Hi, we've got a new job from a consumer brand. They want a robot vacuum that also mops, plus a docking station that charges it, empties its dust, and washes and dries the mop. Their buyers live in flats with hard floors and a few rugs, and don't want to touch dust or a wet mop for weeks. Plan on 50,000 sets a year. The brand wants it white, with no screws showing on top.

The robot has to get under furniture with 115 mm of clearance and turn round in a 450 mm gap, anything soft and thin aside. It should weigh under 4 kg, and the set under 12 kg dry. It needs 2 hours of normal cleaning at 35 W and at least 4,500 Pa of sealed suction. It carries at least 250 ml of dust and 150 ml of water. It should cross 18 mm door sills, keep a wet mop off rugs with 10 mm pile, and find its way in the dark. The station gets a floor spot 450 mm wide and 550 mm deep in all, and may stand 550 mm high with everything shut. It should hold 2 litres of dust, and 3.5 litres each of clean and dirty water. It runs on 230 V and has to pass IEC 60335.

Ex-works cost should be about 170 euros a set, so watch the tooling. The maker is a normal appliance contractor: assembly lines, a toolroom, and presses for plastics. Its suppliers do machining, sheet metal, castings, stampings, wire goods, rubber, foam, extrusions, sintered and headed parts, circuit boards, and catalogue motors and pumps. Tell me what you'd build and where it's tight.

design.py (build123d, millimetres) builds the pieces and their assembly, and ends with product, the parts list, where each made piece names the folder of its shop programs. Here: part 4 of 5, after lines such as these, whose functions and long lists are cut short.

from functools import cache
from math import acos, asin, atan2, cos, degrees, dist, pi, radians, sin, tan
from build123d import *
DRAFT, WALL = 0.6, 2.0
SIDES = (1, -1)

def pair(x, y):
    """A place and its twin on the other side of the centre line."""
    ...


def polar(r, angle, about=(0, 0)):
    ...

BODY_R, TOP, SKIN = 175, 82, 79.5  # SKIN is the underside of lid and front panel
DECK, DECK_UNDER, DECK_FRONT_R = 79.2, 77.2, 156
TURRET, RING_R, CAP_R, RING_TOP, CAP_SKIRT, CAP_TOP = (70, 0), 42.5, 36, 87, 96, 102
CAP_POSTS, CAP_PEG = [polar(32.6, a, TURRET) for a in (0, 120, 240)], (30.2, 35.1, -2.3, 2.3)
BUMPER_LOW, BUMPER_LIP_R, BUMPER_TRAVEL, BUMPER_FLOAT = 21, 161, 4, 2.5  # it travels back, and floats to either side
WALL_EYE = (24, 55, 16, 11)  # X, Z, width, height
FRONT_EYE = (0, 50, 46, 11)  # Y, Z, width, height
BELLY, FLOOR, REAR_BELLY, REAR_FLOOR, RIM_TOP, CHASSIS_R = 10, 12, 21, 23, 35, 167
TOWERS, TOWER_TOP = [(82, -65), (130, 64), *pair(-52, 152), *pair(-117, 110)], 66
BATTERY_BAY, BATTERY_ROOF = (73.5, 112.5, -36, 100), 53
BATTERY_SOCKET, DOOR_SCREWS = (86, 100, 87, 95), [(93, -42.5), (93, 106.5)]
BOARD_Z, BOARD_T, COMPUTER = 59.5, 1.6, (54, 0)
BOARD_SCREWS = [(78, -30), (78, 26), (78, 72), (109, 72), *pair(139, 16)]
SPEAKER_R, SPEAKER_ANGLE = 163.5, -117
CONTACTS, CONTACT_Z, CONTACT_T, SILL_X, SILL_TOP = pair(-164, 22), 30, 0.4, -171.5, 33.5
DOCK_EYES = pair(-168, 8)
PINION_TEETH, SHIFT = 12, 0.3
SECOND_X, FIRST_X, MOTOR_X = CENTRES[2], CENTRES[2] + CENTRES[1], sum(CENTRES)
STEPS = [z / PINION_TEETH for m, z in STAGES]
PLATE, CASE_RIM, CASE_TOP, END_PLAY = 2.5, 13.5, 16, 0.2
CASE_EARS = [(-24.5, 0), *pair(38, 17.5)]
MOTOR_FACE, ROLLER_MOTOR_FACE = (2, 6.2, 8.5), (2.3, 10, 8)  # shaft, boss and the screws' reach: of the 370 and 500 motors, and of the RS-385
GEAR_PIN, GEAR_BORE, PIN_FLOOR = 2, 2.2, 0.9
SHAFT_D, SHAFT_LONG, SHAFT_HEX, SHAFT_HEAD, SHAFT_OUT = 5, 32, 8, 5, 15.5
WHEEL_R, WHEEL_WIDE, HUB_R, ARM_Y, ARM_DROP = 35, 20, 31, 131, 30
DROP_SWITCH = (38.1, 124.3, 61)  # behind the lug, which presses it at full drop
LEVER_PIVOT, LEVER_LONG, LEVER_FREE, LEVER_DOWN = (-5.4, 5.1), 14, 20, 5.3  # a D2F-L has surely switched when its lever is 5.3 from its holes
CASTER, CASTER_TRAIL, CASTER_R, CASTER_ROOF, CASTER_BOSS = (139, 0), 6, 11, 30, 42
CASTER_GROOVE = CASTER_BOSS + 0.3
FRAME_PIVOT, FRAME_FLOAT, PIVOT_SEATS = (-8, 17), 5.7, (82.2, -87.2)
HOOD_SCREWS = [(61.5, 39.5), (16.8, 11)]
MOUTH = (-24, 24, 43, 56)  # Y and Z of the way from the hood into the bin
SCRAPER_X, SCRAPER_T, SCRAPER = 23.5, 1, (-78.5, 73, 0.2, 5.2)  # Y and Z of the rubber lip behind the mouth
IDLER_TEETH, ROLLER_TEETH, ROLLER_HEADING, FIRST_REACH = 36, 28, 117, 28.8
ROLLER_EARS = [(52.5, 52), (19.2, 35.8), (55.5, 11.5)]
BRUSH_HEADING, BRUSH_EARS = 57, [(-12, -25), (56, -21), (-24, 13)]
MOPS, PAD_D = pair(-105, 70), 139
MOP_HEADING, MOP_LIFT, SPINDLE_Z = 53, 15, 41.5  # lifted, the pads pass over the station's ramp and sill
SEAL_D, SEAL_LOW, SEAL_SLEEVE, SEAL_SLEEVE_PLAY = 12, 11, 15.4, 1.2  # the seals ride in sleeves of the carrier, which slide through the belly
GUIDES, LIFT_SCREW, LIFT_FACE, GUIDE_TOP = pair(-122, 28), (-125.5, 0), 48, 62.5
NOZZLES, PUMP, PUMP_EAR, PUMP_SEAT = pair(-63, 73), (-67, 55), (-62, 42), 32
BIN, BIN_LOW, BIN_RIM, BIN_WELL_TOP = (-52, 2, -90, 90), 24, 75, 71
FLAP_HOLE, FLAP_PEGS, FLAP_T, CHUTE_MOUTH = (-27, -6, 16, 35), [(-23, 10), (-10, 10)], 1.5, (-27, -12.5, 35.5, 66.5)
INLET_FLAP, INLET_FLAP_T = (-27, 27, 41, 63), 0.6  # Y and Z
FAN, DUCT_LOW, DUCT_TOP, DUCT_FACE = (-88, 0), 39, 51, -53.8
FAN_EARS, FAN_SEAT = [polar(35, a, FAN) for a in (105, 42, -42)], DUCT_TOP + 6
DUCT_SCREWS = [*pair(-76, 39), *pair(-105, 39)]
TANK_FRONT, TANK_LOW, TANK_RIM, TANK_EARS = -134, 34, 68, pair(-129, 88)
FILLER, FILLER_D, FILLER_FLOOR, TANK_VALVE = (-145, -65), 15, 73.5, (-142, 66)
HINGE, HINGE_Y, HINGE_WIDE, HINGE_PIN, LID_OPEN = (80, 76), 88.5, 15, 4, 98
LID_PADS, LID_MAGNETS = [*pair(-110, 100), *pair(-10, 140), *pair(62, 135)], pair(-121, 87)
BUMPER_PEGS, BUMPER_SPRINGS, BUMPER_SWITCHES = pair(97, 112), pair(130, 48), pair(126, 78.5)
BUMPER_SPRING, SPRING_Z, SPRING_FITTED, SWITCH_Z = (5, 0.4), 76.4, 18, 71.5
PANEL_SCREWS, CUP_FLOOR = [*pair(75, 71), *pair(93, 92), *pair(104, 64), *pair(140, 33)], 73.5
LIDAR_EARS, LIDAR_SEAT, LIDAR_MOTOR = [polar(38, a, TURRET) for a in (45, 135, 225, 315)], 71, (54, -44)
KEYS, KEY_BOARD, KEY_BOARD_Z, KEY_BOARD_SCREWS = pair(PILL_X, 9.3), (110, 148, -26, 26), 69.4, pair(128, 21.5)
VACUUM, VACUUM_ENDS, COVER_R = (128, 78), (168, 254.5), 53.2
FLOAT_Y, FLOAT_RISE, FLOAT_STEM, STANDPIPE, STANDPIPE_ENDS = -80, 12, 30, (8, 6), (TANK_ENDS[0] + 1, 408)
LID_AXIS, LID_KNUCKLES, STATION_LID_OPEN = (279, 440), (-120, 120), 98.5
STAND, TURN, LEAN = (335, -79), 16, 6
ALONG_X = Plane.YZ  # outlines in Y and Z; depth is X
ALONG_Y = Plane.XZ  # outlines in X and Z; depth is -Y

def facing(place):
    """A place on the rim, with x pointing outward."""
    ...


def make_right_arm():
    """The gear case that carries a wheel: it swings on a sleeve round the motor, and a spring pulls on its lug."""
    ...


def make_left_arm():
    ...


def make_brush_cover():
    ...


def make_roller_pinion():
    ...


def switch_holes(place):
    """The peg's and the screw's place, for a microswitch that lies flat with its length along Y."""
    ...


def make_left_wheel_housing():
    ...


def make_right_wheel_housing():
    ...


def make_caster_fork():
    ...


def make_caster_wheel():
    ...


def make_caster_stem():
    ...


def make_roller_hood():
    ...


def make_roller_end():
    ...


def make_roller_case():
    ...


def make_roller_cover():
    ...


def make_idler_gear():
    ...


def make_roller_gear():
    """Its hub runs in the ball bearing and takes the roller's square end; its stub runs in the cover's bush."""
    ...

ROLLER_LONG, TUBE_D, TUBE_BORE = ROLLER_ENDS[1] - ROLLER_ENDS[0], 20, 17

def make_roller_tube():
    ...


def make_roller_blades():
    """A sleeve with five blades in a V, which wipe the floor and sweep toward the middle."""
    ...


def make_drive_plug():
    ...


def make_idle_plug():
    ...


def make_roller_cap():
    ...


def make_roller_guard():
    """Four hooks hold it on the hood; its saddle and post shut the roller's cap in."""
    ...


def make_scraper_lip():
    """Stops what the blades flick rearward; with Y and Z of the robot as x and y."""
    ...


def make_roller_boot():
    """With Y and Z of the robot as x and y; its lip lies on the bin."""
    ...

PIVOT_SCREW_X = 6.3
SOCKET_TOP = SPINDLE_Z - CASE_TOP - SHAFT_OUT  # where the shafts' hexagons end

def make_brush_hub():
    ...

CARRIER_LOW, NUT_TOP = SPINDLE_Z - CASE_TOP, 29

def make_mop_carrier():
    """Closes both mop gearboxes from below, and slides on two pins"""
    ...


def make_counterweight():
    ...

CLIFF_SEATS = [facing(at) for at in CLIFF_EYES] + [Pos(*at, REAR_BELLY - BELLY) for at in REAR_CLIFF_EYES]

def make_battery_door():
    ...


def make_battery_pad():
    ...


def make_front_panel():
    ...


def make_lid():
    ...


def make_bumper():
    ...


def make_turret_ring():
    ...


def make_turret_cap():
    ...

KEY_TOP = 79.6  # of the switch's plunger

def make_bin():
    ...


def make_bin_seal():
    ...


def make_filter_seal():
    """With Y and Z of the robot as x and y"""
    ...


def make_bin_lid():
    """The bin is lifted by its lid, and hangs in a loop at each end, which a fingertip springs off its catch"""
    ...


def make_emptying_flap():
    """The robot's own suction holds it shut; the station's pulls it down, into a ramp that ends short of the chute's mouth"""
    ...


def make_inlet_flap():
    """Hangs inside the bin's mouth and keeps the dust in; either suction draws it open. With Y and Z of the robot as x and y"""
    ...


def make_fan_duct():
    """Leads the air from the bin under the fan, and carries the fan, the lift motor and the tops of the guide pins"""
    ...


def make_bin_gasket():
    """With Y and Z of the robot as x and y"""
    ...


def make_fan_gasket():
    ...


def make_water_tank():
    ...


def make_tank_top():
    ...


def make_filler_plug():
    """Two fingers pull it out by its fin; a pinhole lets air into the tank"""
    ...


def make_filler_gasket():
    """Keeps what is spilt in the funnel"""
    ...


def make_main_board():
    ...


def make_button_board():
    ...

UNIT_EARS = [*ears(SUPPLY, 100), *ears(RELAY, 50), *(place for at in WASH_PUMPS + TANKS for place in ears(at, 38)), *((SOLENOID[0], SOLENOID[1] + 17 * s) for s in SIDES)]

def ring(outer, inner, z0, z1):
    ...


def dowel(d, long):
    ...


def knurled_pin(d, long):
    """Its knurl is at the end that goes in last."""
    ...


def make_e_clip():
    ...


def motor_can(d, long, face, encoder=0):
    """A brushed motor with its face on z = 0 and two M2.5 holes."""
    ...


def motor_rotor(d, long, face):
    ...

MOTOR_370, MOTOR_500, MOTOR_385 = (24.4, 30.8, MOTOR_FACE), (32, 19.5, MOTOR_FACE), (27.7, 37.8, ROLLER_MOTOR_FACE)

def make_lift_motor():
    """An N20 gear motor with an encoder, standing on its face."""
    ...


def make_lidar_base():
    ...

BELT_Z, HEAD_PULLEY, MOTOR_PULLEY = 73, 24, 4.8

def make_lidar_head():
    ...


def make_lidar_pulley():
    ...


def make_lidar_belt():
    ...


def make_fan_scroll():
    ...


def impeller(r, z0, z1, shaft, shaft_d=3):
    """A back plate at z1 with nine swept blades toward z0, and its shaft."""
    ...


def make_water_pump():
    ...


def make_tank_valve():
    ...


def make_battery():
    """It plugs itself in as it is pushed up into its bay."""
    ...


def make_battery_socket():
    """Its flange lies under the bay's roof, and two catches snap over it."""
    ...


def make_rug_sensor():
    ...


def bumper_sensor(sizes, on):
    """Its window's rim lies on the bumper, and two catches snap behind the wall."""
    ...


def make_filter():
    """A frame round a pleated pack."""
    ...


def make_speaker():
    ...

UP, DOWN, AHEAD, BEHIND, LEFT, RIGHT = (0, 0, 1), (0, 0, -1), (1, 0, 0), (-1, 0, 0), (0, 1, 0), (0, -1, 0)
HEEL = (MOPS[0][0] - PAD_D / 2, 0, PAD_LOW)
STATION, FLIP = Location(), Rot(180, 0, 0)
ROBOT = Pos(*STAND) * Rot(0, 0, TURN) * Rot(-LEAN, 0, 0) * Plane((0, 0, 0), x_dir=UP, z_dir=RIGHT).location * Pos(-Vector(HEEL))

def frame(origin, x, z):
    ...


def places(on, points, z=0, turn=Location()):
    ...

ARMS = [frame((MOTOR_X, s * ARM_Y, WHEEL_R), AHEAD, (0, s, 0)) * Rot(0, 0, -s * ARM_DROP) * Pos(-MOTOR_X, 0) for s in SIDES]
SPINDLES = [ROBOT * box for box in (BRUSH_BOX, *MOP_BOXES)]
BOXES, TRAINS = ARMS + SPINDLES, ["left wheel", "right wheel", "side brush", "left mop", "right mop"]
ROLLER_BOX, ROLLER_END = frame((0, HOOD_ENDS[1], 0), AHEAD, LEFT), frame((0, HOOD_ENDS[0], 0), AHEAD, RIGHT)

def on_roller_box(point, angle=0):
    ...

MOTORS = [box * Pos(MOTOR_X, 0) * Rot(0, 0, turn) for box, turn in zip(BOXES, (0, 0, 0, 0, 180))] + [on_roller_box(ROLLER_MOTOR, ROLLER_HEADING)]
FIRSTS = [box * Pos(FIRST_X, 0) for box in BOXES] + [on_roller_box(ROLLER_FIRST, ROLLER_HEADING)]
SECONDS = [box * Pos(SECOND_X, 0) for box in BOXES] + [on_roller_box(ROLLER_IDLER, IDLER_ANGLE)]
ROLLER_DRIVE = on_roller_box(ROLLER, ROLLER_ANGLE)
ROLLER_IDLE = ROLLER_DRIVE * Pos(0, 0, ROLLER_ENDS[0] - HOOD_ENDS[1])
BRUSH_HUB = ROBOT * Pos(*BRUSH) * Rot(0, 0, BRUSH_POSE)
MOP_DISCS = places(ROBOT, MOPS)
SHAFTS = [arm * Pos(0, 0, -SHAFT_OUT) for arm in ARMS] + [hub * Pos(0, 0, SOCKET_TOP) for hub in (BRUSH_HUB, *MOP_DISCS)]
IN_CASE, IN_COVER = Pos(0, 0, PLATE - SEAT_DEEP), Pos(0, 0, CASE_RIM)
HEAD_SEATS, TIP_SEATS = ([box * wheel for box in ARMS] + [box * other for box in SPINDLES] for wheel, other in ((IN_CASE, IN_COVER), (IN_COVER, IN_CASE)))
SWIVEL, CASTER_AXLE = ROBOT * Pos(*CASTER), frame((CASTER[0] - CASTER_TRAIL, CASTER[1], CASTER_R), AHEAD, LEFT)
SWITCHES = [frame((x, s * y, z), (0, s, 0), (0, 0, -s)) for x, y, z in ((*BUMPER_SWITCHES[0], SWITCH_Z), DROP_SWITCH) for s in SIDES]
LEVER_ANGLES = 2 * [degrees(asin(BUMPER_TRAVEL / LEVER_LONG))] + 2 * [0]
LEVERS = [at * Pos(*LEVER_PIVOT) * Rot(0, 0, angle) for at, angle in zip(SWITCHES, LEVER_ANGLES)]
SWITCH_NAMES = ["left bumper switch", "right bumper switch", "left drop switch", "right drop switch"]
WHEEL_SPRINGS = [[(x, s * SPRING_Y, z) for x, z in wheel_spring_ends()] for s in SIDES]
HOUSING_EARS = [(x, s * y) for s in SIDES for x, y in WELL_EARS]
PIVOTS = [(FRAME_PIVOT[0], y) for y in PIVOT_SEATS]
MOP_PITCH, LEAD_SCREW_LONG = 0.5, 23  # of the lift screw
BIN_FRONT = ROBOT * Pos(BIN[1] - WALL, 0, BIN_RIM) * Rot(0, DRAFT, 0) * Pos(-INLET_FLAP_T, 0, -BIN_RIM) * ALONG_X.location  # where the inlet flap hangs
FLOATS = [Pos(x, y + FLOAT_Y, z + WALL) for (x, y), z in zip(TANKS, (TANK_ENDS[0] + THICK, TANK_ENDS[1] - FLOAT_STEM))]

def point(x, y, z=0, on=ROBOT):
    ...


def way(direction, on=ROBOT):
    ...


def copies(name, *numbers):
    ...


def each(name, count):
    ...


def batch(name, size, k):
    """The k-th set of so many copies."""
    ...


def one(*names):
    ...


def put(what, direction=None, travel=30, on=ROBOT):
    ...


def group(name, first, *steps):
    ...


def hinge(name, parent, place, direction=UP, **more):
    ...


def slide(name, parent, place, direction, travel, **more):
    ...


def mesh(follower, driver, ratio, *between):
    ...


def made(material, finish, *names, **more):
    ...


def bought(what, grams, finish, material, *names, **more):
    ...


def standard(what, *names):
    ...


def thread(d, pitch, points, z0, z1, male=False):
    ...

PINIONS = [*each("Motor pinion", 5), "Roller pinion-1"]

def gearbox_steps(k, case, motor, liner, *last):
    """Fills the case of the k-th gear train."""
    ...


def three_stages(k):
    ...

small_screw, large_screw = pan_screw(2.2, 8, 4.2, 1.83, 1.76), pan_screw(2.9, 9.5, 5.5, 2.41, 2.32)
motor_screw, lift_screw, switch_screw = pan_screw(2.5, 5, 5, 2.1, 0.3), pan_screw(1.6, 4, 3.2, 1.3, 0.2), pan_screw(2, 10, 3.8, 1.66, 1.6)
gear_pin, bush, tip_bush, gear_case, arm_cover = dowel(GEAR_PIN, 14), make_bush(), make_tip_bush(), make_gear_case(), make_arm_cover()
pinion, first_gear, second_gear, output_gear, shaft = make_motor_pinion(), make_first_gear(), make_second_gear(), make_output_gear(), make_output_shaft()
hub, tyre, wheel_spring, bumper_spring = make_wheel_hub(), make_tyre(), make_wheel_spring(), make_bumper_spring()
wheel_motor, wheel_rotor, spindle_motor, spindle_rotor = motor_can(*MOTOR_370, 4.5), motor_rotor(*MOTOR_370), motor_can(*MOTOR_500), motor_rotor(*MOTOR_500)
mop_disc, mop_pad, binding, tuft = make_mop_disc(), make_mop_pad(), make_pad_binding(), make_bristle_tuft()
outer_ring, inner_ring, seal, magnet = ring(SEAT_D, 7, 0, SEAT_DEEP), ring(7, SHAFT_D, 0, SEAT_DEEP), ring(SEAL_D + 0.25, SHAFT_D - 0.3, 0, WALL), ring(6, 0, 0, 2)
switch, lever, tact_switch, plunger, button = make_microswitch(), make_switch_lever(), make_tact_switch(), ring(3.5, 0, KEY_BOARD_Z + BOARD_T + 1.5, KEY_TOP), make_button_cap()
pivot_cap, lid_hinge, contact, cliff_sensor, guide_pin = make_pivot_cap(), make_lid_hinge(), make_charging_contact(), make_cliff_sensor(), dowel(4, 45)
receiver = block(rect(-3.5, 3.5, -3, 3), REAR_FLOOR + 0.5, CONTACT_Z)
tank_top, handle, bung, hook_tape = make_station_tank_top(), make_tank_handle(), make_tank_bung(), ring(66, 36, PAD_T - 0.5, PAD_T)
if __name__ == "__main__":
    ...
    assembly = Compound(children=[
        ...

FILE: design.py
        ROBOT * make_front_panel(),  # Front panel-1
        ROBOT * make_lid(),  # Lid-1
        *[frame((HINGE[0], s * HINGE_Y, HINGE[1]), AHEAD, RIGHT) * lid_hinge for s in SIDES],  # Lid hinge
        *[at * magnet for z in (DECK_UNDER - 2, SKIN - 2) for at in places(ROBOT, LID_MAGNETS, z)],  # Lid magnet
        ROBOT * make_turret_ring(),  # Turret ring-1
        ROBOT * make_turret_cap(),  # Turret cap-1
        ROBOT * make_bumper(),  # Bumper-1
        ROBOT * bumper_sensor(WALL_EYE, ALONG_Y),  # Wall sensor-1
        ROBOT * bumper_sensor(FRONT_EYE, ALONG_X),  # Obstacle sensor-1
        *[at * bumper_spring for at in places(ROBOT, BUMPER_SPRINGS, SPRING_Z, Rot(0, 90, 0))],  # Bumper spring
        *[at * switch for at in SWITCHES],  # Microswitch
        *[at * lever for at in LEVERS],  # Switch lever
        ROBOT * Pos(0, 0, KEY_BOARD_Z) * make_button_board(),  # Button board-1
        *[at * tact_switch for at in places(ROBOT, KEYS)],  # Tact switch
        *[at * plunger for at in places(ROBOT, KEYS)],  # Switch plunger
        *[at * Rot(0, 0, 180 * k) * button for k, at in enumerate(places(ROBOT, KEYS))],  # Button cap
        ROBOT * make_lidar_base(),  # Lidar base-1
        ROBOT * Pos(*TURRET) * make_lidar_head(),  # Lidar head-1
        ROBOT * Pos(*LIDAR_MOTOR) * make_lidar_pulley(),  # Lidar pulley-1
        ROBOT * make_lidar_belt(),  # Lidar belt-1
        ROBOT * Pos(0, 0, BOARD_Z) * make_main_board(),  # Main board-1
        ROBOT * make_battery(),  # Battery-1
        ROBOT * make_battery_socket(),  # Battery socket-1
        ROBOT * Pos(0, 0, CASTER_ROOF + WALL) * make_counterweight(),  # Counterweight-1
        ROBOT * Pos(sum(BATTERY_BAY[:2]) / 2, sum(BATTERY_BAY[2:]) / 2, BATTERY_ROOF - WALL - 1.5) * make_battery_pad(),  # Battery pad-1
        ROBOT * make_battery_door(),  # Battery door-1
        *[at * contact for at in places(ROBOT, CONTACTS, CONTACT_Z)],  # Charging contact
        *[at * receiver for at in places(ROBOT, DOCK_EYES)],  # Dock receiver
        *[ROBOT * at * cliff_sensor for at in CLIFF_SEATS],  # Cliff sensor
        ROBOT * make_rug_sensor(),  # Rug sensor-1
        ROBOT * facing(polar(SPEAKER_R, SPEAKER_ANGLE)) * make_speaker(),  # Speaker-1

        *[at * pinion for at in MOTORS[:5]],  # Motor pinion
        MOTORS[5] * make_roller_pinion(),  # Roller pinion-1
        *[at * first_gear for at in FIRSTS],  # First gear
        *[at * second_gear for at in SECONDS[:5]],  # Second gear
        *[at * output_gear for at in BOXES],  # Output gear
        *[at * shaft for at in SHAFTS],  # Output shaft
        *[at * Pos(0, 0, PIN_FLOOR) * gear_pin for pins in zip(FIRSTS, SECONDS) for at in pins],  # Gear pin
        *[at * bush for at in HEAD_SEATS[:3] + [ROLLER_DRIVE * IN_COVER]],  # Bush
        *[at * tip_bush for at in TIP_SEATS],  # Tip bush
        *[at * motor_screw for motor, face in zip(MOTORS, 5 * [MOTOR_FACE] + [ROLLER_MOTOR_FACE]) for at in places(motor, pair(0, face[2]), PLATE)],  # Motor screw
        *[at * small_screw for box in BOXES for at in places(box, CASE_EARS, CASE_TOP)],  # Cover screw

        ARMS[0] * make_left_arm(),  # Left arm-1
        ARMS[1] * make_right_arm(),  # Right arm-1
        *[at * arm_cover for at in ARMS],  # Arm cover
        *[at * wheel_motor for at in MOTORS[:2]],  # Wheel motor
        *[at * wheel_rotor for at in MOTORS[:2]],  # Wheel rotor
        *[at * hub for at in ARMS],  # Wheel hub
        *[at * tyre for at in ARMS],  # Tyre
        *[frame(post, LEFT, Vector(lug) - Vector(post)) * wheel_spring for post, lug in WHEEL_SPRINGS],  # Wheel spring
        ROBOT * make_left_wheel_housing(),  # Left wheel housing-1
        ROBOT * make_right_wheel_housing(),  # Right wheel housing-1
        SWIVEL * make_caster_fork(),  # Caster fork-1
        SWIVEL * make_caster_stem(),  # Caster stem-1
        SWIVEL * Pos(0, 0, CASTER_GROOVE + 0.05) * make_e_clip(),  # Caster clip-1
        CASTER_AXLE * make_caster_wheel(),  # Caster wheel-1
        CASTER_AXLE * FLIP * Pos(0, 0, -10) * knurled_pin(3, 20),  # Caster axle-1

        ROBOT * make_roller_hood(),  # Roller hood-1
        ROLLER_END * make_roller_end(),  # Roller end-1
        ROLLER_BOX * make_roller_case(),  # Roller case-1
        ROLLER_BOX * make_roller_cover(),  # Roller cover-1
        MOTORS[5] * motor_can(*MOTOR_385),  # Roller motor-1
        MOTORS[5] * motor_rotor(*MOTOR_385),  # Roller rotor-1

        SECONDS[5] * make_idler_gear(),  # Idler gear-1
        ROLLER_DRIVE * make_roller_gear(),  # Roller gear-1
        ROLLER_DRIVE * ring(15, 12.5, PLATE - 4, PLATE),  # Roller bearing outer ring-1
        ROLLER_DRIVE * ring(12.5, 10, PLATE - 4, PLATE),  # Roller bearing inner ring-1
        ROLLER_IDLE * make_roller_tube(),  # Roller tube-1
        ROLLER_IDLE * make_roller_blades(),  # Roller blades-1
        ROLLER_IDLE * Pos(0, 0, ROLLER_LONG) * make_drive_plug(),  # Drive plug-1
        ROLLER_IDLE * FLIP * make_idle_plug(),  # Idle plug-1
        ROLLER_IDLE * Pos(0, 0, -5.5) * dowel(4, 14),  # Roller pin-1
        ROLLER_IDLE * FLIP * Pos(0, 0, 0.6) * make_roller_cap(),  # Roller cap-1
        ROBOT * make_roller_guard(),  # Roller guard-1
        ROBOT * ALONG_X.offset(SCRAPER_X).location * make_scraper_lip(),  # Scraper lip-1
        ROBOT * ALONG_X.location * make_roller_boot(),  # Roller boot-1
        *[at * pivot_cap for at in places(ROBOT, PIVOTS, FRAME_PIVOT[1])],  # Pivot cap

        *[at * gear_case for at in SPINDLES],  # Gear case
        *[at * spindle_motor for at in MOTORS[2:5]],  # Spindle motor
        *[at * spindle_rotor for at in MOTORS[2:5]],  # Spindle rotor
        SPINDLES[0] * make_brush_cover(),  # Brush cover-1
        BRUSH_HUB * make_brush_hub(),  # Brush hub-1
        *[BRUSH_HUB * Rot(0, 0, 120 * k) * tuft for k in range(3)],  # Bristle tuft
        ROBOT * make_mop_carrier(),  # Mop carrier-1
        *[at * outer_ring for at in HEAD_SEATS[3:]],  # Mop bearing outer ring
        *[at * inner_ring for at in HEAD_SEATS[3:]],  # Mop bearing inner ring
        *[at * seal for at in places(ROBOT, MOPS, SEAL_LOW)],  # Shaft seal
        *[at * mop_disc for at in MOP_DISCS],  # Mop disc
        *[at * Pos(0, 0, SOCKET_TOP - SHAFT_HEAD - 2) * magnet for at in MOP_DISCS],  # Mop magnet
        *[at * mop_pad for at in MOP_DISCS],  # Mop pad
        *[at * hook_tape for at in MOP_DISCS],  # Hook tape
        *[at * binding for at in MOP_DISCS],  # Pad binding
        *[at * guide_pin for at in places(ROBOT, GUIDES, CARRIER_LOW - 3.3)],  # Guide pin
        ROBOT * Pos(*LIFT_SCREW, LIFT_FACE) * make_lift_motor(),  # Lift motor-1
        ROBOT * Pos(*LIFT_SCREW, LIFT_FACE) * ring(3, 0, -LEAD_SCREW_LONG, 8),  # Lead screw-1
        ROBOT * Pos(*LIFT_SCREW, NUT_TOP) * ring(4, 3, -4, 0),  # Lift nut-1

        ROBOT * make_bin(),  # Bin-1
        ROBOT * make_bin_lid(),  # Bin lid-1
        ROBOT * make_filter(),  # Filter-1
        ROBOT * make_bin_seal(),  # Bin seal-1
        ROBOT * ALONG_X.location * make_filter_seal(),  # Filter seal-1
        ROBOT * make_emptying_flap(),  # Emptying flap-1
        BIN_FRONT * make_inlet_flap(),  # Inlet flap-1
        ROBOT * make_fan_duct(),  # Fan duct-1
        ROBOT * ALONG_X.offset(DUCT_FACE).location * make_bin_gasket(),  # Bin gasket-1
        ROBOT * Pos(*FAN, DUCT_TOP) * make_fan_gasket(),  # Fan gasket-1
        ROBOT * make_fan_scroll(),  # Fan-1
        ROBOT * Pos(*FAN) * impeller(25, DUCT_TOP + 3, DUCT_TOP + 13, DUCT_TOP + 23),  # Fan impeller-1
        ROBOT * make_water_tank(),  # Water tank-1
        ROBOT * make_tank_top(),  # Tank top-1
        ROBOT * facing(FILLER) * Pos(0, 0, FILLER_FLOOR) * make_filler_plug(),  # Filler plug-1
        ROBOT * Pos(*FILLER, TANK_RIM + WALL) * make_filler_gasket(),  # Filler gasket-1
        ROBOT * Pos(*TANK_VALVE) * make_tank_valve(),  # Tank outlet-1
        ROBOT * Pos(*PUMP) * make_water_pump(),  # Water pump-1

        *[on_roller_box(ear) * Pos(0, 0, CASE_TOP) * small_screw for ear in ROLLER_EARS],  # Roller cover screw
        *[at * Pos(0, 0, PLATE) * small_screw for at in [*map(on_roller_box, HOOD_SCREWS), *places(ROLLER_END, HOOD_SCREWS)]],  # Hood screw
        *[at * small_screw for at in places(ROBOT, [(x + PIVOT_SCREW_X * s, y) for x, y in PIVOTS for s in SIDES], FRAME_PIVOT[1] + 2.5)],  # Pivot screw
        *[at * large_screw for at in places(ROBOT, HOUSING_EARS, RIM_TOP + 2.5)],  # Wheel housing screw
        *[at * small_screw for at in places(SPINDLES[0], BRUSH_EARS, CASE_RIM, FLIP)],  # Brush screw
        *[at * lift_screw for at in places(ROBOT, pair(LIFT_SCREW[0], 4.5), LIFT_FACE - WALL, FLIP)],  # Lift motor screw
        *[at * small_screw for at in places(ROBOT, DUCT_SCREWS, DUCT_TOP)],  # Duct screw
        *[at * small_screw for at in places(ROBOT, FAN_EARS, FAN_SEAT + WALL)],  # Fan screw
        *[at * large_screw for at in places(ROBOT, TANK_EARS, TANK_LOW + 2.5)],  # Tank screw
        *[at * small_screw for at in places(ROBOT, CONTACTS, CONTACT_Z + CONTACT_T)],  # Contact screw
        *[at * small_screw for at in places(ROBOT, BOARD_SCREWS, BOARD_Z + BOARD_T)],  # Main board screw
        *[at * small_screw for at in places(ROBOT, KEY_BOARD_SCREWS, KEY_BOARD_Z, FLIP)],  # Button board screw
        *[at * small_screw for at in places(ROBOT, LIDAR_EARS, LIDAR_SEAT - 2, FLIP)],  # Lidar screw
        *[at * small_screw for at in places(ROBOT, CAP_POSTS, DECK_UNDER, FLIP)],  # Turret screw
        *[at * small_screw for at in places(ROBOT, PANEL_SCREWS, CUP_FLOOR - WALL, FLIP)],  # Panel screw
        *[at * large_screw for at in places(ROBOT, TOWERS, TOWER_TOP - PLATE, FLIP)],  # Shell screw
        *[at * small_screw for at in places(ROBOT, DOOR_SCREWS, FLOOR, FLIP)],  # Door screw
        ROBOT * Pos(*PUMP_EAR, PUMP_SEAT + WALL) * small_screw,  # Pump screw-1
        *[ROBOT * Pos(*switch_holes(at)[1], z - 2.9) * FLIP * switch_screw for at, z in zip(BUMPER_SWITCHES + pair(*DROP_SWITCH[:2]), 2 * [SWITCH_Z] + 2 * [DROP_SWITCH[2]])],  # Switch screw
    ])

    WHITE, GREY, BLACK, SMOKED, IVORY, STEEL = "white plastic", "grey plastic", "black plastic", "dark grey plastic", "#efe9d8 plastic", "zinc steel"
    motor_holes_m25, roller_holes_m25 = (thread(2.5, 0.45, pair(0, face[2]), 0, -3.5) for face in (MOTOR_FACE, ROLLER_MOTOR_FACE))
    motor_of = [("Wheel", 1), ("Wheel", 2), ("Spindle", 1), ("Spindle", 2), ("Spindle", 3), ("Roller", 1)]
    carriers = ["left arm", "right arm", "robot", "mop lift", "mop lift", "roller frame"]
    sides, waters = list(enumerate(("left", "right"), 1)), list(enumerate(("clean", "dirty"), 1))

    def gearbox_parts(k):
        return [f"{motor_of[k - 1][0]} motor-{motor_of[k - 1][1]}", *batch("Motor screw", 2, k), *batch("Gear pin", 2, k)]

    pieces = {
        **made("ABS", WHITE, "Upper shell", "Front panel", "Lid", "Bumper", "Turret cap", "Housing", "Station lid", "Bag lid",
               "Station base", "Ramp", "Bay wall", "Bay frame"),
        **made("ABS", GREY, "Turret ring", "Button cap", "Wash tray", "Bin lid", "Roller guard", "Wheel hub", "Station tank top", "Tank handle"),
        **made("ABS", BLACK, "Chassis", "Battery door", "Left wheel housing", "Right wheel housing", "Roller hood", "Roller end", "Fan duct", "Roller tube", "Drive plug", "Idle plug",
               "Duct cover", "Bag inlet"),
        **made("ABS V0", WHITE, "Band"),
        **made("ABS V0", BLACK, "Motor cover", "Bag chamber"),
        **made("ABS", SMOKED, "Water tank", "Tank top", "Mop disc"),
        **made("PC-ABS", BLACK, "Left arm", "Right arm", "Arm cover", "Gear case", "Brush cover", "Mop carrier", "Roller case", "Roller cover"),
        **made("PC-ABS", WHITE, "Lid hinge"),
        **made("PC", "clear", "Bin"),
        **made("ABS", "clear", "Station tank"),
        **made("PVC", GREY, "Riser", "Standpipe"),
        **made("acetal (POM)", IVORY, "Motor pinion", "Roller pinion", "First gear", "Second gear", "Output gear", "Idler gear", "Roller gear", "Pivot cap", "Roller cap", "Caster wheel"),
        **made("PA6", BLACK, "Caster fork"),
        **made("TPU", BLACK, "Brush hub"),
        **made("rubber NR", "black rubber", "Tyre", "Emptying flap", "Inlet flap", "Scraper lip"),
        **made("rubber CR", "black rubber", "Motor cup"),
        **made("silicone", "grey rubber", "Roller blades", "Roller boot", "Filler plug", "Tank bung"),
        **made("silicone", "black rubber", "Port boot"),
        **made("foam", "black foam", "Battery pad", "Bin gasket", "Fan gasket", "Filler gasket", "Bin seal", "Filter seal", "Bag seal"),
        **made("felt", "#454648 felt", "Mop pad"),
        **made("felt", "#808183 felt", "Pad binding"),
        **made("cold-heading steel C10C", "nickel", "Output shaft", "Caster stem"),
        **made("sintered bronze", "bronze", "Bush", "Tip bush"),
        **made("mild steel S235", STEEL, "Counterweight"),
        **made("stainless steel 304", "stainless steel", "Wheel spring", "Bumper spring"),
        **made("phosphor bronze", "nickel", "Charging contact"),
        **made("FR4", "green", "Main board", "Button board", "Station board"),
        **standard("TAPPING 2.2x8", "Cover screw", "Roller cover screw", "Hood screw", "Pivot screw", "Brush screw", "Duct screw", "Fan screw", "Contact screw", "Main board screw",
                   "Button board screw", "Lidar screw", "Turret screw", "Panel screw", "Door screw", "Station board screw", "Pump screw"),
        **standard("TAPPING 2x10", "Switch screw"),
        **standard("TAPPING 2.9x9.5", "Wheel housing screw", "Tank screw", "Shell screw", "Bay screw", "Band screw", "Unit screw", "Housing screw", "Chamber screw", "Dryer screw"),
        **standard("ISO7045 M2.5x5", "Motor screw"),  # all motor screws have a nylon locking patch
        **standard("ISO7045 M1.6x4", "Lift motor screw"),
        **standard("ISO2338 2x14", "Gear pin"),
        **bought("knurled pin 3 x 20", 1.1, "stainless steel", "stainless steel 304", "Caster axle"),
        **bought("knurled pin 4 x 50", 4.9, "stainless steel", "stainless steel 304", "Station lid pin"),
        **standard("ISO2338 4x14", "Roller pin"),
        **standard("ISO2338 4x45", "Guide pin"),
        **standard("DIN6799 3.2", "Caster clip"),
        **standard("MAGNET 6x2", "Mop magnet", "Lid magnet"),
        **standard("INSERT M3x4", "Lift nut"),
        **bought("ball bearing MR95 5 x 9 x 3", 0.4, "steel", "steel", "Mop bearing outer ring", "Mop bearing inner ring"),
        **bought("ball bearing 6700 10 x 15 x 4", 1, "steel", "steel", "Roller bearing outer ring", "Roller bearing inner ring"),
        **bought("lip seal 5 x 12 x 2", 0.3, "black rubber", "rubber NBR", "Shaft seal"),
        **bought("brushed DC motor 370, 14.4 V 4 W, with knurled shaft, suppressor and magnetic encoder", 38, STEEL, "steel", "Wheel motor", threads=motor_holes_m25),
        **bought("brushed DC motor 370, 14.4 V 4 W, with knurled shaft, suppressor and magnetic encoder", 20, "copper", "steel", "Wheel rotor"),
        **bought("brushed DC motor 500, 14.4 V 4 W, with knurled shaft and suppressor", 30, STEEL, "steel", "Spindle motor", threads=motor_holes_m25),
        **bought("brushed DC motor 500, 14.4 V 4 W, with knurled shaft and suppressor", 17, "copper", "steel", "Spindle rotor"),
        **bought("brushed DC motor 385, 14.4 V 12 W, with knurled shaft and suppressor", 48, STEEL, "steel", "Roller motor", threads=roller_holes_m25),
        **bought("brushed DC motor 385, 14.4 V 12 W, with knurled shaft and suppressor", 27, "copper", "steel", "Roller rotor"),
        **bought("gear motor N20, 12 V 1 W, with encoder and M3 lead screw", 11, STEEL, "steel", "Lift motor", threads=thread(1.6, 0.35, pair(0, 4.5), 0, 2.6)),
        **bought("gear motor N20, 12 V 1 W, with encoder and M3 lead screw", 2, "steel", "steel", "Lead screw", threads=thread(3, MOP_PITCH, [(0, 0)], -1, -LEAD_SCREW_LONG, True)),
        **bought("lidar scanner 5 V 2 W, with motor, belt and encoder", 75, BLACK, "ABS", "Lidar base"),
        **bought("lidar scanner 5 V 2 W, with motor, belt and encoder", 50, BLACK, "ABS", "Lidar head"),
        **bought("lidar scanner 5 V 2 W, with motor, belt and encoder", 0.5, IVORY, "acetal (POM)", "Lidar pulley"),
        **bought("lidar scanner 5 V 2 W, with motor, belt and encoder", 0.3, "black rubber", "rubber NBR", "Lidar belt"),
        **bought("brushless blower motor 14.4 V 43 W, 32000 rpm, with driver and tacho", 80, BLACK, "ABS", "Fan"),
        **bought("brushless blower motor 14.4 V 43 W, 32000 rpm, with driver and tacho", 25, GREY, "PC", "Fan impeller"),
        **bought("vacuum motor 230 V 1000 W, double insulated, with thermal cut-out", 620, STEEL, "steel", "Vacuum motor"),
        **bought("vacuum motor 230 V 1000 W, double insulated, with thermal cut-out", 330, "aluminium", "aluminium", "Vacuum impeller"),
        **bought("microswitch D2F-L with lever, 30 V 1 A", 0.6, BLACK, "PBT-GF30", "Microswitch"),
        **bought("microswitch D2F-L with lever, 30 V 1 A", 0.1, "stainless steel", "stainless steel 304", "Switch lever"),
        **bought("tact switch 6 x 6 x 8.6, 12 V 50 mA", 0.2, BLACK, "PBT-GF30", "Tact switch", "Switch plunger"),
        **bought("lithium battery pack 14.4 V 5.2 Ah, eight 18650 cells, with protection, thermistor and socket", 400, "#2f62b5 plastic", "PVC", "Battery"),
        **bought("snap-in battery connector with three blades, 30 V 8 A", 2, BLACK, "PA6", "Battery socket"),
        **bought("infrared cliff sensor 3.3 V", 2, BLACK, "PC", "Cliff sensor"),
        **bought("ultrasonic rug sensor 3.3 V, 14 across", 3, BLACK, "PC", "Rug sensor"),
        **bought("infrared wall sensor 3.3 V, with window", 3, BLACK, "PC", "Wall sensor"),
        **bought("infrared obstacle sensor 3.3 V, with window", 6, BLACK, "PC", "Obstacle sensor"),
        **bought("infrared receiver 3.3 V 38 kHz", 0.5, BLACK, "PC", "Dock receiver"),
        **bought("infrared beacon 5 V, two beams, with window", 5, BLACK, "PC", "Beacon"),
        **bought("speaker 8 ohm 1 W", 7, BLACK, "ABS", "Speaker"),
        **bought("peristaltic pump 5 V 1 W", 28, GREY, "ABS", "Water pump"),
        **bought("dip tube with elbow, for hose of 2.5 bore", 0.6, IVORY, "ABS", "Tank outlet"),
        **bought("pleated filter E11, 96 x 45 x 14", 14, "white", "paper", "Filter"),
        **bought("tuft of nylon bristles, 0.15 x 82", 0.5, BLACK, "PA6", "Bristle tuft", flexible=True),
        **bought("ring of self-adhesive hook tape 66 x 36", 0.8, BLACK, "PA6", "Hook tape", flexible=True),
        **bought("dust bag 2.5 l with card collar, shutter and handle", 28, "white", "fabric", "Dust bag"),
        **bought("flame-retardant foam filter 71 x 8, UL 94 HF-1", 4.8, "black foam", "foam", "Motor filter"),
        **bought("pressure switch for a full bag, 24 V", 9, BLACK, "ABS", "Bag sensor"),
        **bought("diaphragm pump 20 V 6 W", 85, GREY, "PP", "Wash pump"),
        **bought("solenoid valve 20 V 3 W, normally closed", 35, BLACK, "PP", "Solenoid valve"),
        **bought("magnet float on a stem", 1.5, WHITE, "ABS", "Float stem"),
        **bought("magnet float on a stem", 4, WHITE, "PP", "Float"),
        **bought("reed sensor 24 V, with socket", 3, BLACK, "ABS", "Reed sensor"),
        **bought("water level probe 3.3 V, two stainless electrodes", 2, GREY, "PP", "Basin probe"),
        **bought("dip tube with hose barb, 4 bore", 1.5, BLACK, "PP", "Wash nozzle"),
        **bought("tank valve in a grommet, shuts when lifted", 2, "grey rubber", "rubber EPDM", "Check valve"),
        **bought("socket of the tank valve, with hose barb", 6, GREY, "PP", "Valve socket"),
        **bought("air dryer 20 V 30 W, fan and PTC heater with thermostat and thermal fuse", 75, BLACK, "PBT-GF30", "Dryer"),
        **bought("mains inlet IEC C18, 250 V, snap-in, with 6.3 A fuse", 18, BLACK, "PA6", "Mains inlet"),
        **bought("sealed power supply, 230 V to 20 V 3.5 A, class II", 210, BLACK, "PC", "Power supply"),
        **bought("enclosed two-pole relay 250 V 10 A, coil 20 V", 38, BLACK, "PBT-GF30", "Relay"),
        **bought("spring-loaded charging pin 24 V 3 A", 6, "gold", "brass", "Charging pin"),
    }

    bodies = {
        "station": one("Station base"),
        "station lid": one("Station lid"),
        "vacuum impeller": one("Vacuum impeller"),
        **{f"{water} float": [f"Float-{k}"] for k, water in waters},
        "robot": [*one("Chassis", "Upper shell", "Front panel", "Turret ring", "Turret cap", "Button board", "Lidar base", "Lidar belt", "Main board", "Battery", "Battery socket", "Battery pad", "Battery door",
                       "Speaker", "Left wheel housing", "Right wheel housing", "Gear case", "Brush cover", "Lift motor", "Fan duct", "Bin gasket", "Fan gasket", "Fan", "Water tank",
                       "Tank top", "Filler plug", "Filler gasket", "Tank outlet", "Water pump", "Pump screw", "Counterweight", "Rug sensor"),
                  *gearbox_parts(3), "Bush-3", "Tip bush-3", *batch("Cover screw", 3, 3),
                  *(copy for name, count in {"Bumper spring": 2, "Wheel spring": 2, "Microswitch": 4, "Tact switch": 2, "Charging contact": 2, "Dock receiver": 2, "Cliff sensor": 6, "Lid magnet": 2,
                                             "Pivot cap": 2, "Guide pin": 2, "Pivot screw": 4, "Wheel housing screw": 6, "Brush screw": 3, "Lift motor screw": 2,
                                             "Duct screw": 4, "Fan screw": 3, "Tank screw": 2, "Contact screw": 2, "Main board screw": 6, "Button board screw": 2, "Lidar screw": 4,
                                             "Turret screw": 3, "Panel screw": 8, "Switch screw": 4, "Shell screw": 6, "Door screw": 2}.items() for copy in each(name, count))],
        "lid": ["Lid-1", *each("Lid hinge", 2), *copies("Lid magnet", 3, 4)],
        "bumper": one("Bumper", "Wall sensor", "Obstacle sensor"),
        **{name: [f"Switch lever-{k}"] for k, name in enumerate(SWITCH_NAMES, 1)},
        **{f"{side} button": [f"Switch plunger-{k}", f"Button cap-{k}"] for k, side in sides},
        "lidar": one("Lidar head"),
        "lidar motor": one("Lidar pulley"),
        "fan": one("Fan impeller"),
        "bin": one("Bin", "Bin lid", "Bin seal", "Filter", "Filter seal", "Emptying flap", "Inlet flap"),
        "caster": one("Caster fork", "Caster stem", "Caster clip", "Caster axle"),
        "caster wheel": one("Caster wheel"),
        **{f"{side} arm": [f"{side.title()} arm-1", f"Arm cover-{k}", *gearbox_parts(k), f"Bush-{k}", f"Tip bush-{k}", *batch("Cover screw", 3, k)] for k, side in sides},
        **{f"{side} wheel": [f"{name}-{k}" for name in ("Output gear", "Output shaft", "Wheel hub", "Tyre")] for k, side in sides},
        "side brush": ["Output gear-3", "Output shaft-3", "Brush hub-1", *each("Bristle tuft", 3)],
        "mop lift": [*one("Mop carrier", "Lift nut"), *copies("Gear case", 2, 3), *gearbox_parts(4), *gearbox_parts(5), *each("Mop bearing outer ring", 2), *copies("Tip bush", 4, 5),
                     *each("Shaft seal", 2), *batch("Cover screw", 3, 4), *batch("Cover screw", 3, 5)],
        "lead screw": one("Lead screw"),
        **{f"{side} mop": [f"Output gear-{k + 3}", f"Output shaft-{k + 3}", *(f"{name}-{k}" for name in ("Mop bearing inner ring", "Mop disc", "Mop magnet", "Hook tape", "Mop pad", "Pad binding"))] for k, side in sides},
        "roller frame": [*one("Roller hood", "Roller end", "Roller case", "Roller cover", "Roller bearing outer ring", "Roller cap", "Roller guard", "Scraper lip", "Roller boot"), "Bush-4", *gearbox_parts(6),
                         *each("Roller cover screw", 3), *each("Hood screw", 4)],
        "roller": one("Roller gear", "Roller bearing inner ring", "Roller tube", "Roller blades", "Drive plug", "Idle plug", "Roller pin"),
        **{f"{train} motor": [f"{motor} rotor-{n}", PINIONS[k - 1]] for k, (train, (motor, n)) in enumerate(zip(TRAINS + ["roller"], motor_of), 1)},
        **{f"{train} first gear": [f"First gear-{k}"] for k, train in enumerate(TRAINS + ["roller"], 1)},
        **{f"{train} second gear": [f"Second gear-{k}"] for k, train in enumerate(TRAINS, 1)},
        "roller second gear": one("Idler gear"),
    }

    def joined(how, first, *others):
        return [[other, first, how] for other in others]

    cases, covers = ["Left arm-1", "Right arm-1", *each("Gear case", 3), "Roller case-1"], ["Arm cover-1", "Arm cover-2", "Brush cover-1", "Mop carrier-1", "Mop carrier-1"]
    heads, tips = each("Bush", 3) + each("Mop bearing outer ring", 2), each("Tip bush", 5)
    joins = [
        *joined("weld", "Station base-1", "Duct cover-1"), *joined("press", "Station base-1", "Ramp-1"), *joined("snap", "Station base-1", "Port boot-1"),
        *joined("glue", "Station base-1", "Riser-1"), *joined("rests", "Station base-1", "Wash tray-1"),
        *joined("snap", "Bay wall-1", "Beacon-1", "Basin probe-1", *each("Charging pin", 2), *each("Wash nozzle", 2)),
        *joined("snap", "Band-1", "Mains inlet-1"), *joined("press", "Band-1", "Motor cup-1"), *joined("press", "Vacuum motor-1", *each("Motor cup", 2)),
        *joined("press", "Housing-1", *each("Station lid pin", 2)), *joined("glue", "Housing-1", "Reed sensor-1"), *joined("rests", "Housing-1", *each("Station tank", 2)),
        *joined("press", "Bag chamber-1", "Bag seal-1", "Motor cup-2", "Motor filter-1"), *joined("glue", "Bag chamber-1", "Reed sensor-2"), *joined("snap", "Bag chamber-1", "Bag sensor-1"),
        *joined("glue", "Bag lid-1", "Bag seal-1"), *joined("press", "Riser-1", "Bag inlet-1"), *joined("rests", "Bag chamber-1", "Dust bag-1"),
        *joined("glue", "Station tank-1", "Float stem-1"), *joined("glue", "Station tank top-2", "Float stem-2"), *joined("press", "Check valve-2", "Standpipe-1"),
        *(join for k in (1, 2) for join in (*joined("weld", f"Station tank top-{k}", f"Station tank-{k}", f"Tank handle-{k}"),
                                            *joined("press", f"Station tank top-{k}", f"Tank bung-{k}"), *joined("press", f"Station tank-{k}", f"Check valve-{k}"))),
        *joined("press", "Mop carrier-1", *each("Shaft seal", 2)), *joined("press", "Chassis-1", *each("Guide pin", 2)), *joined("snap", "Chassis-1", "Battery socket-1"),
        *joined("glue", "Chassis-1", "Battery pad-1", "Counterweight-1", "Speaker-1", "Rug sensor-1", *each("Cliff sensor", 6), *each("Dock receiver", 2)),  # speaker and sensors with hot melt, which peels off
        *joined("glue", "Fan duct-1", "Bin gasket-1", "Fan gasket-1"), *joined("glue", "Upper shell-1", *each("Lid magnet", 2)), *joined("glue", "Lid-1", *copies("Lid magnet", 3, 4)),
        *joined("weld", "Lid-1", *each("Lid hinge", 2)), *joined("snap", "Bumper-1", "Wall sensor-1", "Obstacle sensor-1"),
        *joined("solder", "Button board-1", *each("Tact switch", 2)), *([f"Button cap-{k}", f"Switch plunger-{k}", "press"] for k in (1, 2)),
        *joined("weld", "Water tank-1", "Tank top-1"), *joined("press", "Tank top-1", "Filler plug-1"), *joined("glue", "Tank top-1", "Tank outlet-1", "Filler gasket-1"),
        *joined("press", "Bin-1", "Bin seal-1", "Filter seal-1"), *joined("glue", "Bin-1", "Emptying flap-1", "Inlet flap-1"),
        *joined("snap", "Bin-1", "Bin lid-1"), *joined("glue", "Bin lid-1", "Bin seal-1"), *joined("glue", "Filter-1", "Filter seal-1"),
        *joined("press", "Caster fork-1", "Caster stem-1", "Caster axle-1"), *joined("snap", "Caster stem-1", "Caster clip-1"),
        *(join for k, case in enumerate(cases, 1) for join in joined("press", case, *batch("Gear pin", 2, k))),
        *([PINIONS[k - 1], f"{motor} rotor-{n}", "press"] for k, (motor, n) in enumerate(motor_of, 1)),
        *([liner, seat, "press"] for liner, seat in zip(heads + tips, cases[:2] + covers[2:] + covers[:2] + cases[2:])),
        *([f"Output gear-{k}", f"Output shaft-{k}", "press"] for k in range(1, 6)),
        *(join for k in (1, 2) for join in joined("press", f"Wheel hub-{k}", f"Output shaft-{k}", f"Tyre-{k}")),
        *joined("snap", "Output shaft-3", "Brush hub-1"), *joined("press", "Brush hub-1", *each("Bristle tuft", 3)),  # each tuft goes in with an anchor wire
        *joined("press", "Mop carrier-1", "Lift nut-1"),  # it is melted in
        *(join for k in (1, 2) for join in (*joined("glue", f"Mop disc-{k}", f"Mop magnet-{k}", f"Hook tape-{k}"), *joined("press", f"Mop disc-{k}", f"Mop pad-{k}"), *joined("sew", f"Mop pad-{k}", f"Pad binding-{k}"),
                                            *joined("magnet", f"Output shaft-{k + 3}", f"Mop magnet-{k}"), *joined("press", f"Output shaft-{k + 3}", f"Mop bearing inner ring-{k}"))),
        *joined("press", "Roller case-1", "Roller bearing outer ring-1"), *joined("press", "Roller gear-1", "Roller bearing inner ring-1"), *joined("press", "Roller cover-1", "Bush-4"),
        *joined("press", "Roller tube-1", "Roller blades-1"), *joined("glue", "Roller tube-1", "Drive plug-1", "Idle plug-1"), *joined("press", "Idle plug-1", "Roller pin-1"),
        *joined("snap", "Roller hood-1", "Roller guard-1"), *joined("glue", "Roller guard-1", "Scraper lip-1"), *joined("snap", "Roller hood-1", "Roller boot-1"),
    ]

    heading = (*polar(1, TURN - 90), 0)
    joints = [
        hinge("station lid", "station", Pos(0, *LID_AXIS), BEHIND, range=[0, STATION_LID_OPEN], holds_by="hand"),
        hinge("vacuum impeller", "station", Pos(*VACUUM, VACUUM_ENDS[0])),
        *(slide(f"{water} float", "station", FLOATS[k - 1], UP, [0, FLOAT_RISE], holds_by="load") for k, water in waters),
        {"name": "floor", "type": "turn-slide", "on": "station", "moves": "robot", "at": point(*HEEL), "axis": heading, "about": way(LEFT),
         "range": {"slide": [0, 600], "turn": [0, 90 - LEAN]}, "loose": True, "after": {"floor.slide": 600}},
        hinge("lid", "robot", ROBOT * Pos(HINGE[0], 0, HINGE[1]), LEFT, range=[0, LID_OPEN], holds_by="hand"),
        slide("bin", "robot", ROBOT * Pos(sum(BIN[:2]) / 2, 0, BIN_LOW), UP, [0, 70], comes_out=True, holds_by="hand", after={"lid": LID_OPEN}),
        slide("bumper", "robot", ROBOT * Pos(BUMPER_PEGS[0][0], 0, DECK_UNDER), AHEAD, [-BUMPER_TRAVEL, 0]),  # a knock from one side also floats it sideways in its slots
        *(hinge(name, "robot", at, range=[-angle - 0.5, LEVER_FREE - angle]) for name, at, angle in zip(SWITCH_NAMES, LEVERS, LEVER_ANGLES)),
        *(slide(f"{side} button", "robot", ROBOT * Pos(*KEYS[k - 1], KEY_TOP), UP, [-0.3, 0]) for k, side in sides),
        hinge("lidar", "robot", ROBOT * Pos(*TURRET, BELT_Z)),
        hinge("lidar motor", "robot", ROBOT * Pos(*LIDAR_MOTOR, BELT_Z)),
        hinge("fan", "robot", ROBOT * Pos(*FAN, DUCT_TOP + 18)),
        hinge("caster", "robot", SWIVEL * Pos(0, 0, CASTER_ROOF)),
        hinge("caster wheel", "caster", CASTER_AXLE),
        *(hinge(f"{side} arm", "robot", ROBOT * Pos(MOTOR_X, ARM_Y * SIDES[k - 1], WHEEL_R), LEFT, range=[0, ARM_DROP]) for k, side in sides),
        hinge("roller frame", "robot", ROBOT * Pos(FRAME_PIVOT[0], 0, FRAME_PIVOT[1]), RIGHT, range=[0, FRAME_FLOAT]),
        slide("mop lift", "robot", ROBOT * Pos(*LIFT_SCREW, NUT_TOP), UP, [0, MOP_LIFT]),
        hinge("lead screw", "robot", ROBOT * Pos(*LIFT_SCREW, LIFT_FACE)),
        *(hinge(train + part, carrier, at) for train, carrier, *axes in zip(TRAINS + ["roller"], carriers, BOXES + [ROLLER_DRIVE], SECONDS, FIRSTS, MOTORS)
          for part, at in zip(("", " second gear", " first gear", " motor"), axes)),
    ]

    couples = [
        *(mesh(f"{train} second gear", train, -STEPS[2], f"Second gear-{k}", f"Output gear-{k}") for k, train in enumerate(TRAINS, 1)),
        *(mesh(f"{train} first gear", f"{train} second gear", -STEPS[1], f"First gear-{k}", f"Second gear-{k}") for k, train in enumerate(TRAINS, 1)),
        mesh("roller second gear", "roller", -ROLLER_TEETH / IDLER_TEETH, "Idler gear-1", "Roller gear-1"),
        mesh("roller first gear", "roller second gear", -IDLER_TEETH / PINION_TEETH, "First gear-6", "Idler gear-1"),
        *(mesh(f"{train} motor", f"{train} first gear", -STEPS[0], PINIONS[k - 1], f"First gear-{k}") for k, train in enumerate(TRAINS + ["roller"], 1)),
        mesh("lead screw", "mop lift", -360 / MOP_PITCH, "Lead screw-1", "Lift nut-1"),
        {"follows": "lidar motor", "drive": "lidar", "between": ["Lidar pulley-1", "Lidar head-1"], "belt": "Lidar belt-1"},
    ]

    order = [
        put("Station base-1"), put("Duct cover-1", DOWN, 10, STATION), put(one("Ramp", "Wash tray", "Dryer", "Port boot"), UP, 60, STATION), put(each("Dryer screw", 2), UP, 70, STATION),
        group("bay", "Bay wall-1", put("Beacon-1", LEFT, 30, STATION), put(each("Charging pin", 2), RIGHT, 30, STATION), put([*each("Wash nozzle", 2), "Basin probe-1"], UP, 60, STATION)),
        put("@bay", UP, 140, STATION), put(each("Bay screw", 4), UP, 30, STATION), put("Bay frame-1", UP, 140, STATION),
        put("Band-1", UP, 50, STATION), put(each("Band screw", 4), UP, 50, STATION), put("Mains inlet-1", LEFT, 30, STATION),
        put([*one("Power supply", "Relay", "Station board", "Motor cup", "Solenoid valve"), *each("Wash pump", 2), *each("Valve socket", 2)], UP, 50, STATION),
        put(each("Unit screw", len(UNIT_EARS)) + each("Station board screw", 4), UP, 50, STATION), put(one("Vacuum motor", "Vacuum impeller"), UP, 50, STATION), put("Motor cup-2", UP, 20, STATION),
        put("Motor cover-1", UP, 80, STATION), put("Housing-1", UP, 80, STATION), put(each("Housing screw", 5) + one("Reed sensor", "Riser"), UP, 420, STATION),
        group("chamber", "Bag chamber-1", put(["Bag sensor-1", "Reed sensor-2"], DOWN, 20, STATION)),
        put("@chamber", UP, 220, STATION), put(each("Chamber screw", 3) + ["Motor filter-1"], UP, 200, STATION), put("Bag inlet-1", UP, 80, STATION), put("Dust bag-1", UP, 200, STATION),
        group("bag lid", "Bag lid-1", put("Bag seal-1", DOWN, 20, STATION)), put("@bag lid", UP, 30, STATION),
        group("dirty tank top", "Station tank top-2", put(["Float stem-2", "Float-2"], DOWN, 20, STATION)),
        *(group(f"tank {k}", f"Station tank-{k}", put(f"Check valve-{k}", UP, 260, STATION), put(inside, UP, 260, STATION), put(top, UP, 40, STATION), put([f"Tank handle-{k}", f"Tank bung-{k}"], UP, 15, STATION))
          for k, inside, top in ((1, one("Float stem", "Float"), "Station tank top-1"), (2, "Standpipe-1", "@dirty tank top"))),
        put(["@tank 1", "@tank 2"], UP, 260, STATION), put("Station lid-1", UP, 30, STATION), put(each("Station lid pin", 2), AHEAD, 60, STATION),

        *(step for k in (1, 2) for step in (
            group(f"arm cover {k}", f"Arm cover-{k}", put(f"Tip bush-{k}", DOWN, 10, ARMS[k - 1])),
            group(f"wheel {k}", f"Wheel hub-{k}", put(f"Output shaft-{k}", DOWN, 45, ARMS[k - 1]), put(f"Tyre-{k}", DOWN, 25, ARMS[k - 1])),
            group(f"wheel drive {k}", *gearbox_steps(k, cases[k - 1], motor_of[k - 1], f"Bush-{k}", *three_stages(k)), put(f"@arm cover {k}", UP, 15, ARMS[k - 1]),
                  put(batch("Cover screw", 3, k), UP, 15, ARMS[k - 1]), put(f"@wheel {k}", DOWN, 30, ARMS[k - 1])),
            group(f"wheel housing {k}", f"{sides[k - 1][1].title()} wheel housing-1", put([f"Microswitch-{k + 2}", f"Switch lever-{k + 2}"], DOWN, 40), put(f"Switch screw-{k + 2}", DOWN, 40)))),
        group("brush cover", "Brush cover-1", put("Bush-3", UP, 10)),
        group("brush drive", *gearbox_steps(3, cases[2], motor_of[2], "Tip bush-3", *three_stages(3)), put("@brush cover", DOWN, 15), put(batch("Cover screw", 3, 3), DOWN, 15), put("Output shaft-3", DOWN, 40)),
        *(group(f"mop drive {k}", *gearbox_steps(k + 3, cases[k + 2], motor_of[k + 2], f"Tip bush-{k + 3}", *three_stages(k + 3))) for k in (1, 2)),
        group("mop unit", "Mop carrier-1", put("Lift nut-1", UP, 20), put(each("Shaft seal", 2), DOWN, 10), *(put([f"Mop bearing {part} ring-{k}" for part in ("outer", "inner")], UP, 20) for k in (1, 2)),
              put(["@mop drive 1", "@mop drive 2"], UP, 30), put(batch("Cover screw", 3, 4) + batch("Cover screw", 3, 5), DOWN, 15), put(copies("Output shaft", 4, 5), DOWN, 40)),
        group("roller", "Roller tube-1", put("Roller blades-1", RIGHT, 160), put("Drive plug-1", LEFT, 15), put("Idle plug-1", RIGHT, 15), put("Roller pin-1", RIGHT, 15)),
        group("roller cover", "Roller cover-1", put("Bush-4", RIGHT, 10)), group("guard", "Roller guard-1", put("Scraper lip-1", DOWN, 10)),
        group("roller unit", *gearbox_steps(6, cases[5], motor_of[5], one("Roller bearing outer ring", "Roller bearing inner ring"), "First gear-6", "Idler gear-1", "Roller gear-1"),
              put("@roller cover", LEFT, 15), put(each("Roller cover screw", 3), LEFT, 15), put("Roller hood-1", RIGHT, 50), put(copies("Hood screw", 1, 2), LEFT, 25),
              put("@roller", RIGHT, 170), put("Roller cap-1", RIGHT, 15), put("Roller end-1", RIGHT, 15), put(copies("Hood screw", 3, 4), RIGHT, 15), put("Roller boot-1", BEHIND, 10)),
        group("caster", "Caster fork-1", put("Caster stem-1", DOWN, 45), put("Caster wheel-1", DOWN, 25), put("Caster axle-1", LEFT, 35)),
        group("duct", "Fan duct-1", put(one("Lift motor", "Lead screw"), UP, 35), put(each("Lift motor screw", 2), DOWN, 30), put("Bin gasket-1", AHEAD, 10), put("Fan gasket-1", UP, 15)),
        group("water tank", "Water tank-1", put("Tank top-1", UP, 10), put(one("Filler gasket", "Tank outlet"), UP, 45), put("Filler plug-1", UP, 15)),
        group("filter", "Filter-1", put("Filter seal-1", AHEAD, 15)), group("bin lid", "Bin lid-1", put("Bin seal-1", DOWN, 15)),
        group("bin", "Bin-1", put("Emptying flap-1", DOWN, 10), {"put": ["Inlet flap-1"], "path": [way((-10, 0, 0)), way((0, 0, 40))]}, put("@filter", UP, 55), put("@bin lid", UP, 20)),
        group("bumper", "Bumper-1", put("Wall sensor-1", RIGHT, 15), put("Obstacle sensor-1", AHEAD, 15)),
        group("lid", "Lid-1", put(each("Lid hinge", 2) + copies("Lid magnet", 3, 4), DOWN, 10)),
        group("buttons", "Button board-1", *(put([f"Tact switch-{k}", f"Switch plunger-{k}"], UP, 10) for k in (1, 2))),
        group("top", "Upper shell-1", put("Turret ring-1", UP, 15), put("Turret cap-1", UP, 15), put(each("Turret screw", 3), DOWN, 60),
              put(one("Lidar base", "Lidar head", "Lidar pulley", "Lidar belt"), DOWN, 80), put(each("Lidar screw", 4), DOWN, 60),
              *(put([f"Microswitch-{k}", f"Switch lever-{k}"], DOWN, 60) for k in (1, 2)), put(each("Switch screw", 2), DOWN, 60), put("@buttons", DOWN, 60), put(each("Button board screw", 2), DOWN, 60),
              *(put(cap, UP, 10) for cap in each("Button cap", 2)), put(each("Bumper spring", 2) + each("Lid magnet", 2), UP, 10), put("@bumper", AHEAD, 190), put("@lid", UP, 45), put("Front panel-1", UP, 30), put(each("Panel screw", 8), DOWN, 60)),
        group("side brush", "Brush hub-1", *(put(f"Bristle tuft-{k + 1}", (*polar(1, 120 * k), 0), 15, BRUSH_HUB) for k in range(3))),
        *(group(f"disc {k}", f"Mop disc-{k}", put(f"Mop magnet-{k}", UP, 15), put(f"Hook tape-{k}", DOWN, 10)) for k in (1, 2)),
        *(group(f"mop {k}", f"Mop pad-{k}", put(f"Pad binding-{k}", UP, 10), put(f"@disc {k}", UP, 10)) for k in (1, 2)),
        group("robot", "Chassis-1", put([*each("Cliff sensor", 6), *each("Dock receiver", 2), *each("Charging contact", 2), *each("Guide pin", 2), *one("Speaker", "Water pump", "Rug sensor")], UP, 60),
              put([*each("Contact screw", 2), "Pump screw-1"], UP, 50), put(["@caster", "Battery pad-1", "Battery socket-1"], DOWN, 50), put("Caster clip-1", BEHIND, 10), put("Counterweight-1", UP, 40),
              put("@roller unit", UP, 80), put(each("Pivot cap", 2), UP, 70), put(each("Pivot screw", 4), UP, 70),
              put(["@wheel drive 1", "@wheel drive 2", "@brush drive", "@mop unit"], UP, 100), put(each("Wheel spring", 2), UP, 30), put(["@wheel housing 1", "@wheel housing 2"], UP, 50),
              put(each("Wheel housing screw", 6) + each("Brush screw", 3), UP, 60),
              put("@duct", UP, 50), put(each("Duct screw", 4), UP, 40), put(one("Fan", "Fan impeller"), UP, 30), put(each("Fan screw", 3), UP, 30),
              put(["@water tank", "Main board-1", "@bin"], UP, 60), put(each("Tank screw", 2) + each("Main board screw", 6), UP, 50),
              put("@top", UP, 80), put(each("Shell screw", 6), DOWN, 70), put(["Battery-1", "@guard"], DOWN, 50), put("Battery door-1", DOWN, 20), put(each("Door screw", 2), DOWN, 20),
              put(["@side brush", "@mop 1", "@mop 2"], DOWN, 20)),
        put("@robot", heading, 300, STATION),
    ]

    def drive(joint, stator, rotor, rated, peak, rpm):
        return {"joint": joint, "by": [stator, rotor], "rated": rated, "peak": peak, "speed": 6 * rpm}

    product = {
        "name": "robot vacuum and mop with docking station",
        "yearly": 50000,
        "pieces": pieces,
        "bodies": bodies,
        "joins": joins,
        "joints": joints,
        "couples": couples,
        "stops": [
            {"joint": "bumper", "at": 0, "between": one("Bumper", "Front panel")},
            {"joint": "bumper", "at": -BUMPER_TRAVEL, "between": one("Bumper", "Front panel")},
            *({"joint": f"{side} arm", "at": 0, "between": [f"{side.title()} arm-1", "Chassis-1"]} for k, side in sides),
            *({"joint": f"{side} arm", "at": ARM_DROP, "between": [f"Arm cover-{k}", f"{side.title()} wheel housing-1"]} for k, side in sides),
            *({"joint": "roller frame", "at": at, "between": one("Roller end", "Chassis")} for at in (0, FRAME_FLOAT)),
            {"joint": "mop lift", "at": 0, "between": one("Mop carrier", "Chassis")},
            {"joint": "mop lift", "at": MOP_LIFT, "between": one("Mop carrier", "Fan duct")},
            {"joint": "lid", "at": LID_OPEN, "between": one("Lid hinge", "Front panel")},
            *({"joint": f"{water} float", "at": at, "between": [f"Float-{k}", f"Float stem-{k}"]} for k, water in waters for at in (0, FLOAT_RISE)),
            {"joint": "station lid", "at": STATION_LID_OPEN, "between": one("Station lid", "Housing")},
        ],
        "followers": [{"joint": name, "between": [f"Switch lever-{k}", presser], "toward": 1} for k, (name, presser) in enumerate(zip(SWITCH_NAMES, ["Bumper-1", "Bumper-1", *cases]), 1)],
        "limbs": [{"name": "flap", "of": "Emptying flap-1", "box": [[FLAP_HOLE[0] - 4, FLAP_HOLE[2] - 2, BIN_LOW - 2], [FLAP_HOLE[1] + 4, FLAP_HOLE[3] + 4, BIN_LOW + 1]],
                   "at": point(FLAP_HOLE[0], FLAP_HOLE[2] - 2, BIN_LOW - FLAP_T), "axis": way(BEHIND), "range": [0, 26]},
                  {"name": "inlet flap", "of": "Inlet flap-1", "box": [[INLET_FLAP[0] - 1, INLET_FLAP[2] - 1, -1], [INLET_FLAP[1] + 1, MOUTH[3] + 2, 2]],
                   "at": point(0, MOUTH[3] + 2, 0, BIN_FRONT), "axis": way(LEFT), "range": [0, 80]}],
        "bends": [["Roller boot-1", "Bin-1"]],
        "springs": [*({"copy": f"Wheel spring-{k}", "from": ["robot", point(*WHEEL_SPRINGS[k - 1][0])], "to": [f"{side} arm", point(*WHEEL_SPRINGS[k - 1][1])]} for k, side in sides),
                    *({"copy": f"Bumper spring-{k}", "from": ["robot", point(x, y, SPRING_Z)], "to": ["bumper", point(x + SPRING_FITTED, y, SPRING_Z)]} for k, (x, y) in enumerate(BUMPER_SPRINGS, 1))],
        "drives": [
            *(drive(f"{side} wheel", f"Wheel motor-{k}", f"Wheel rotor-{k}", 0.25, 0.9, 82) for k, side in sides),
            drive("side brush", "Spindle motor-1", "Spindle rotor-1", 0.05, 0.4, 160),
            *(drive(f"{side} mop", f"Spindle motor-{k + 1}", f"Spindle rotor-{k + 1}", 0.13, 0.4, 160) for k, side in sides),
            drive("roller", "Roller motor-1", "Roller rotor-1", 0.06, 0.25, 1200),
            drive("lidar", "Lidar base-1", "Lidar pulley-1", 0.005, 0.015, 330),
            drive("fan", "Fan-1", "Fan impeller-1", 0.008, 0.016, 32000),
            drive("vacuum impeller", "Vacuum motor-1", "Vacuum impeller-1", 0.2, 0.5, 30000),
            {"joint": "mop lift", "by": one("Lift motor", "Lead screw"), "rated": 25, "peak": 60, "speed": 4},
        ],
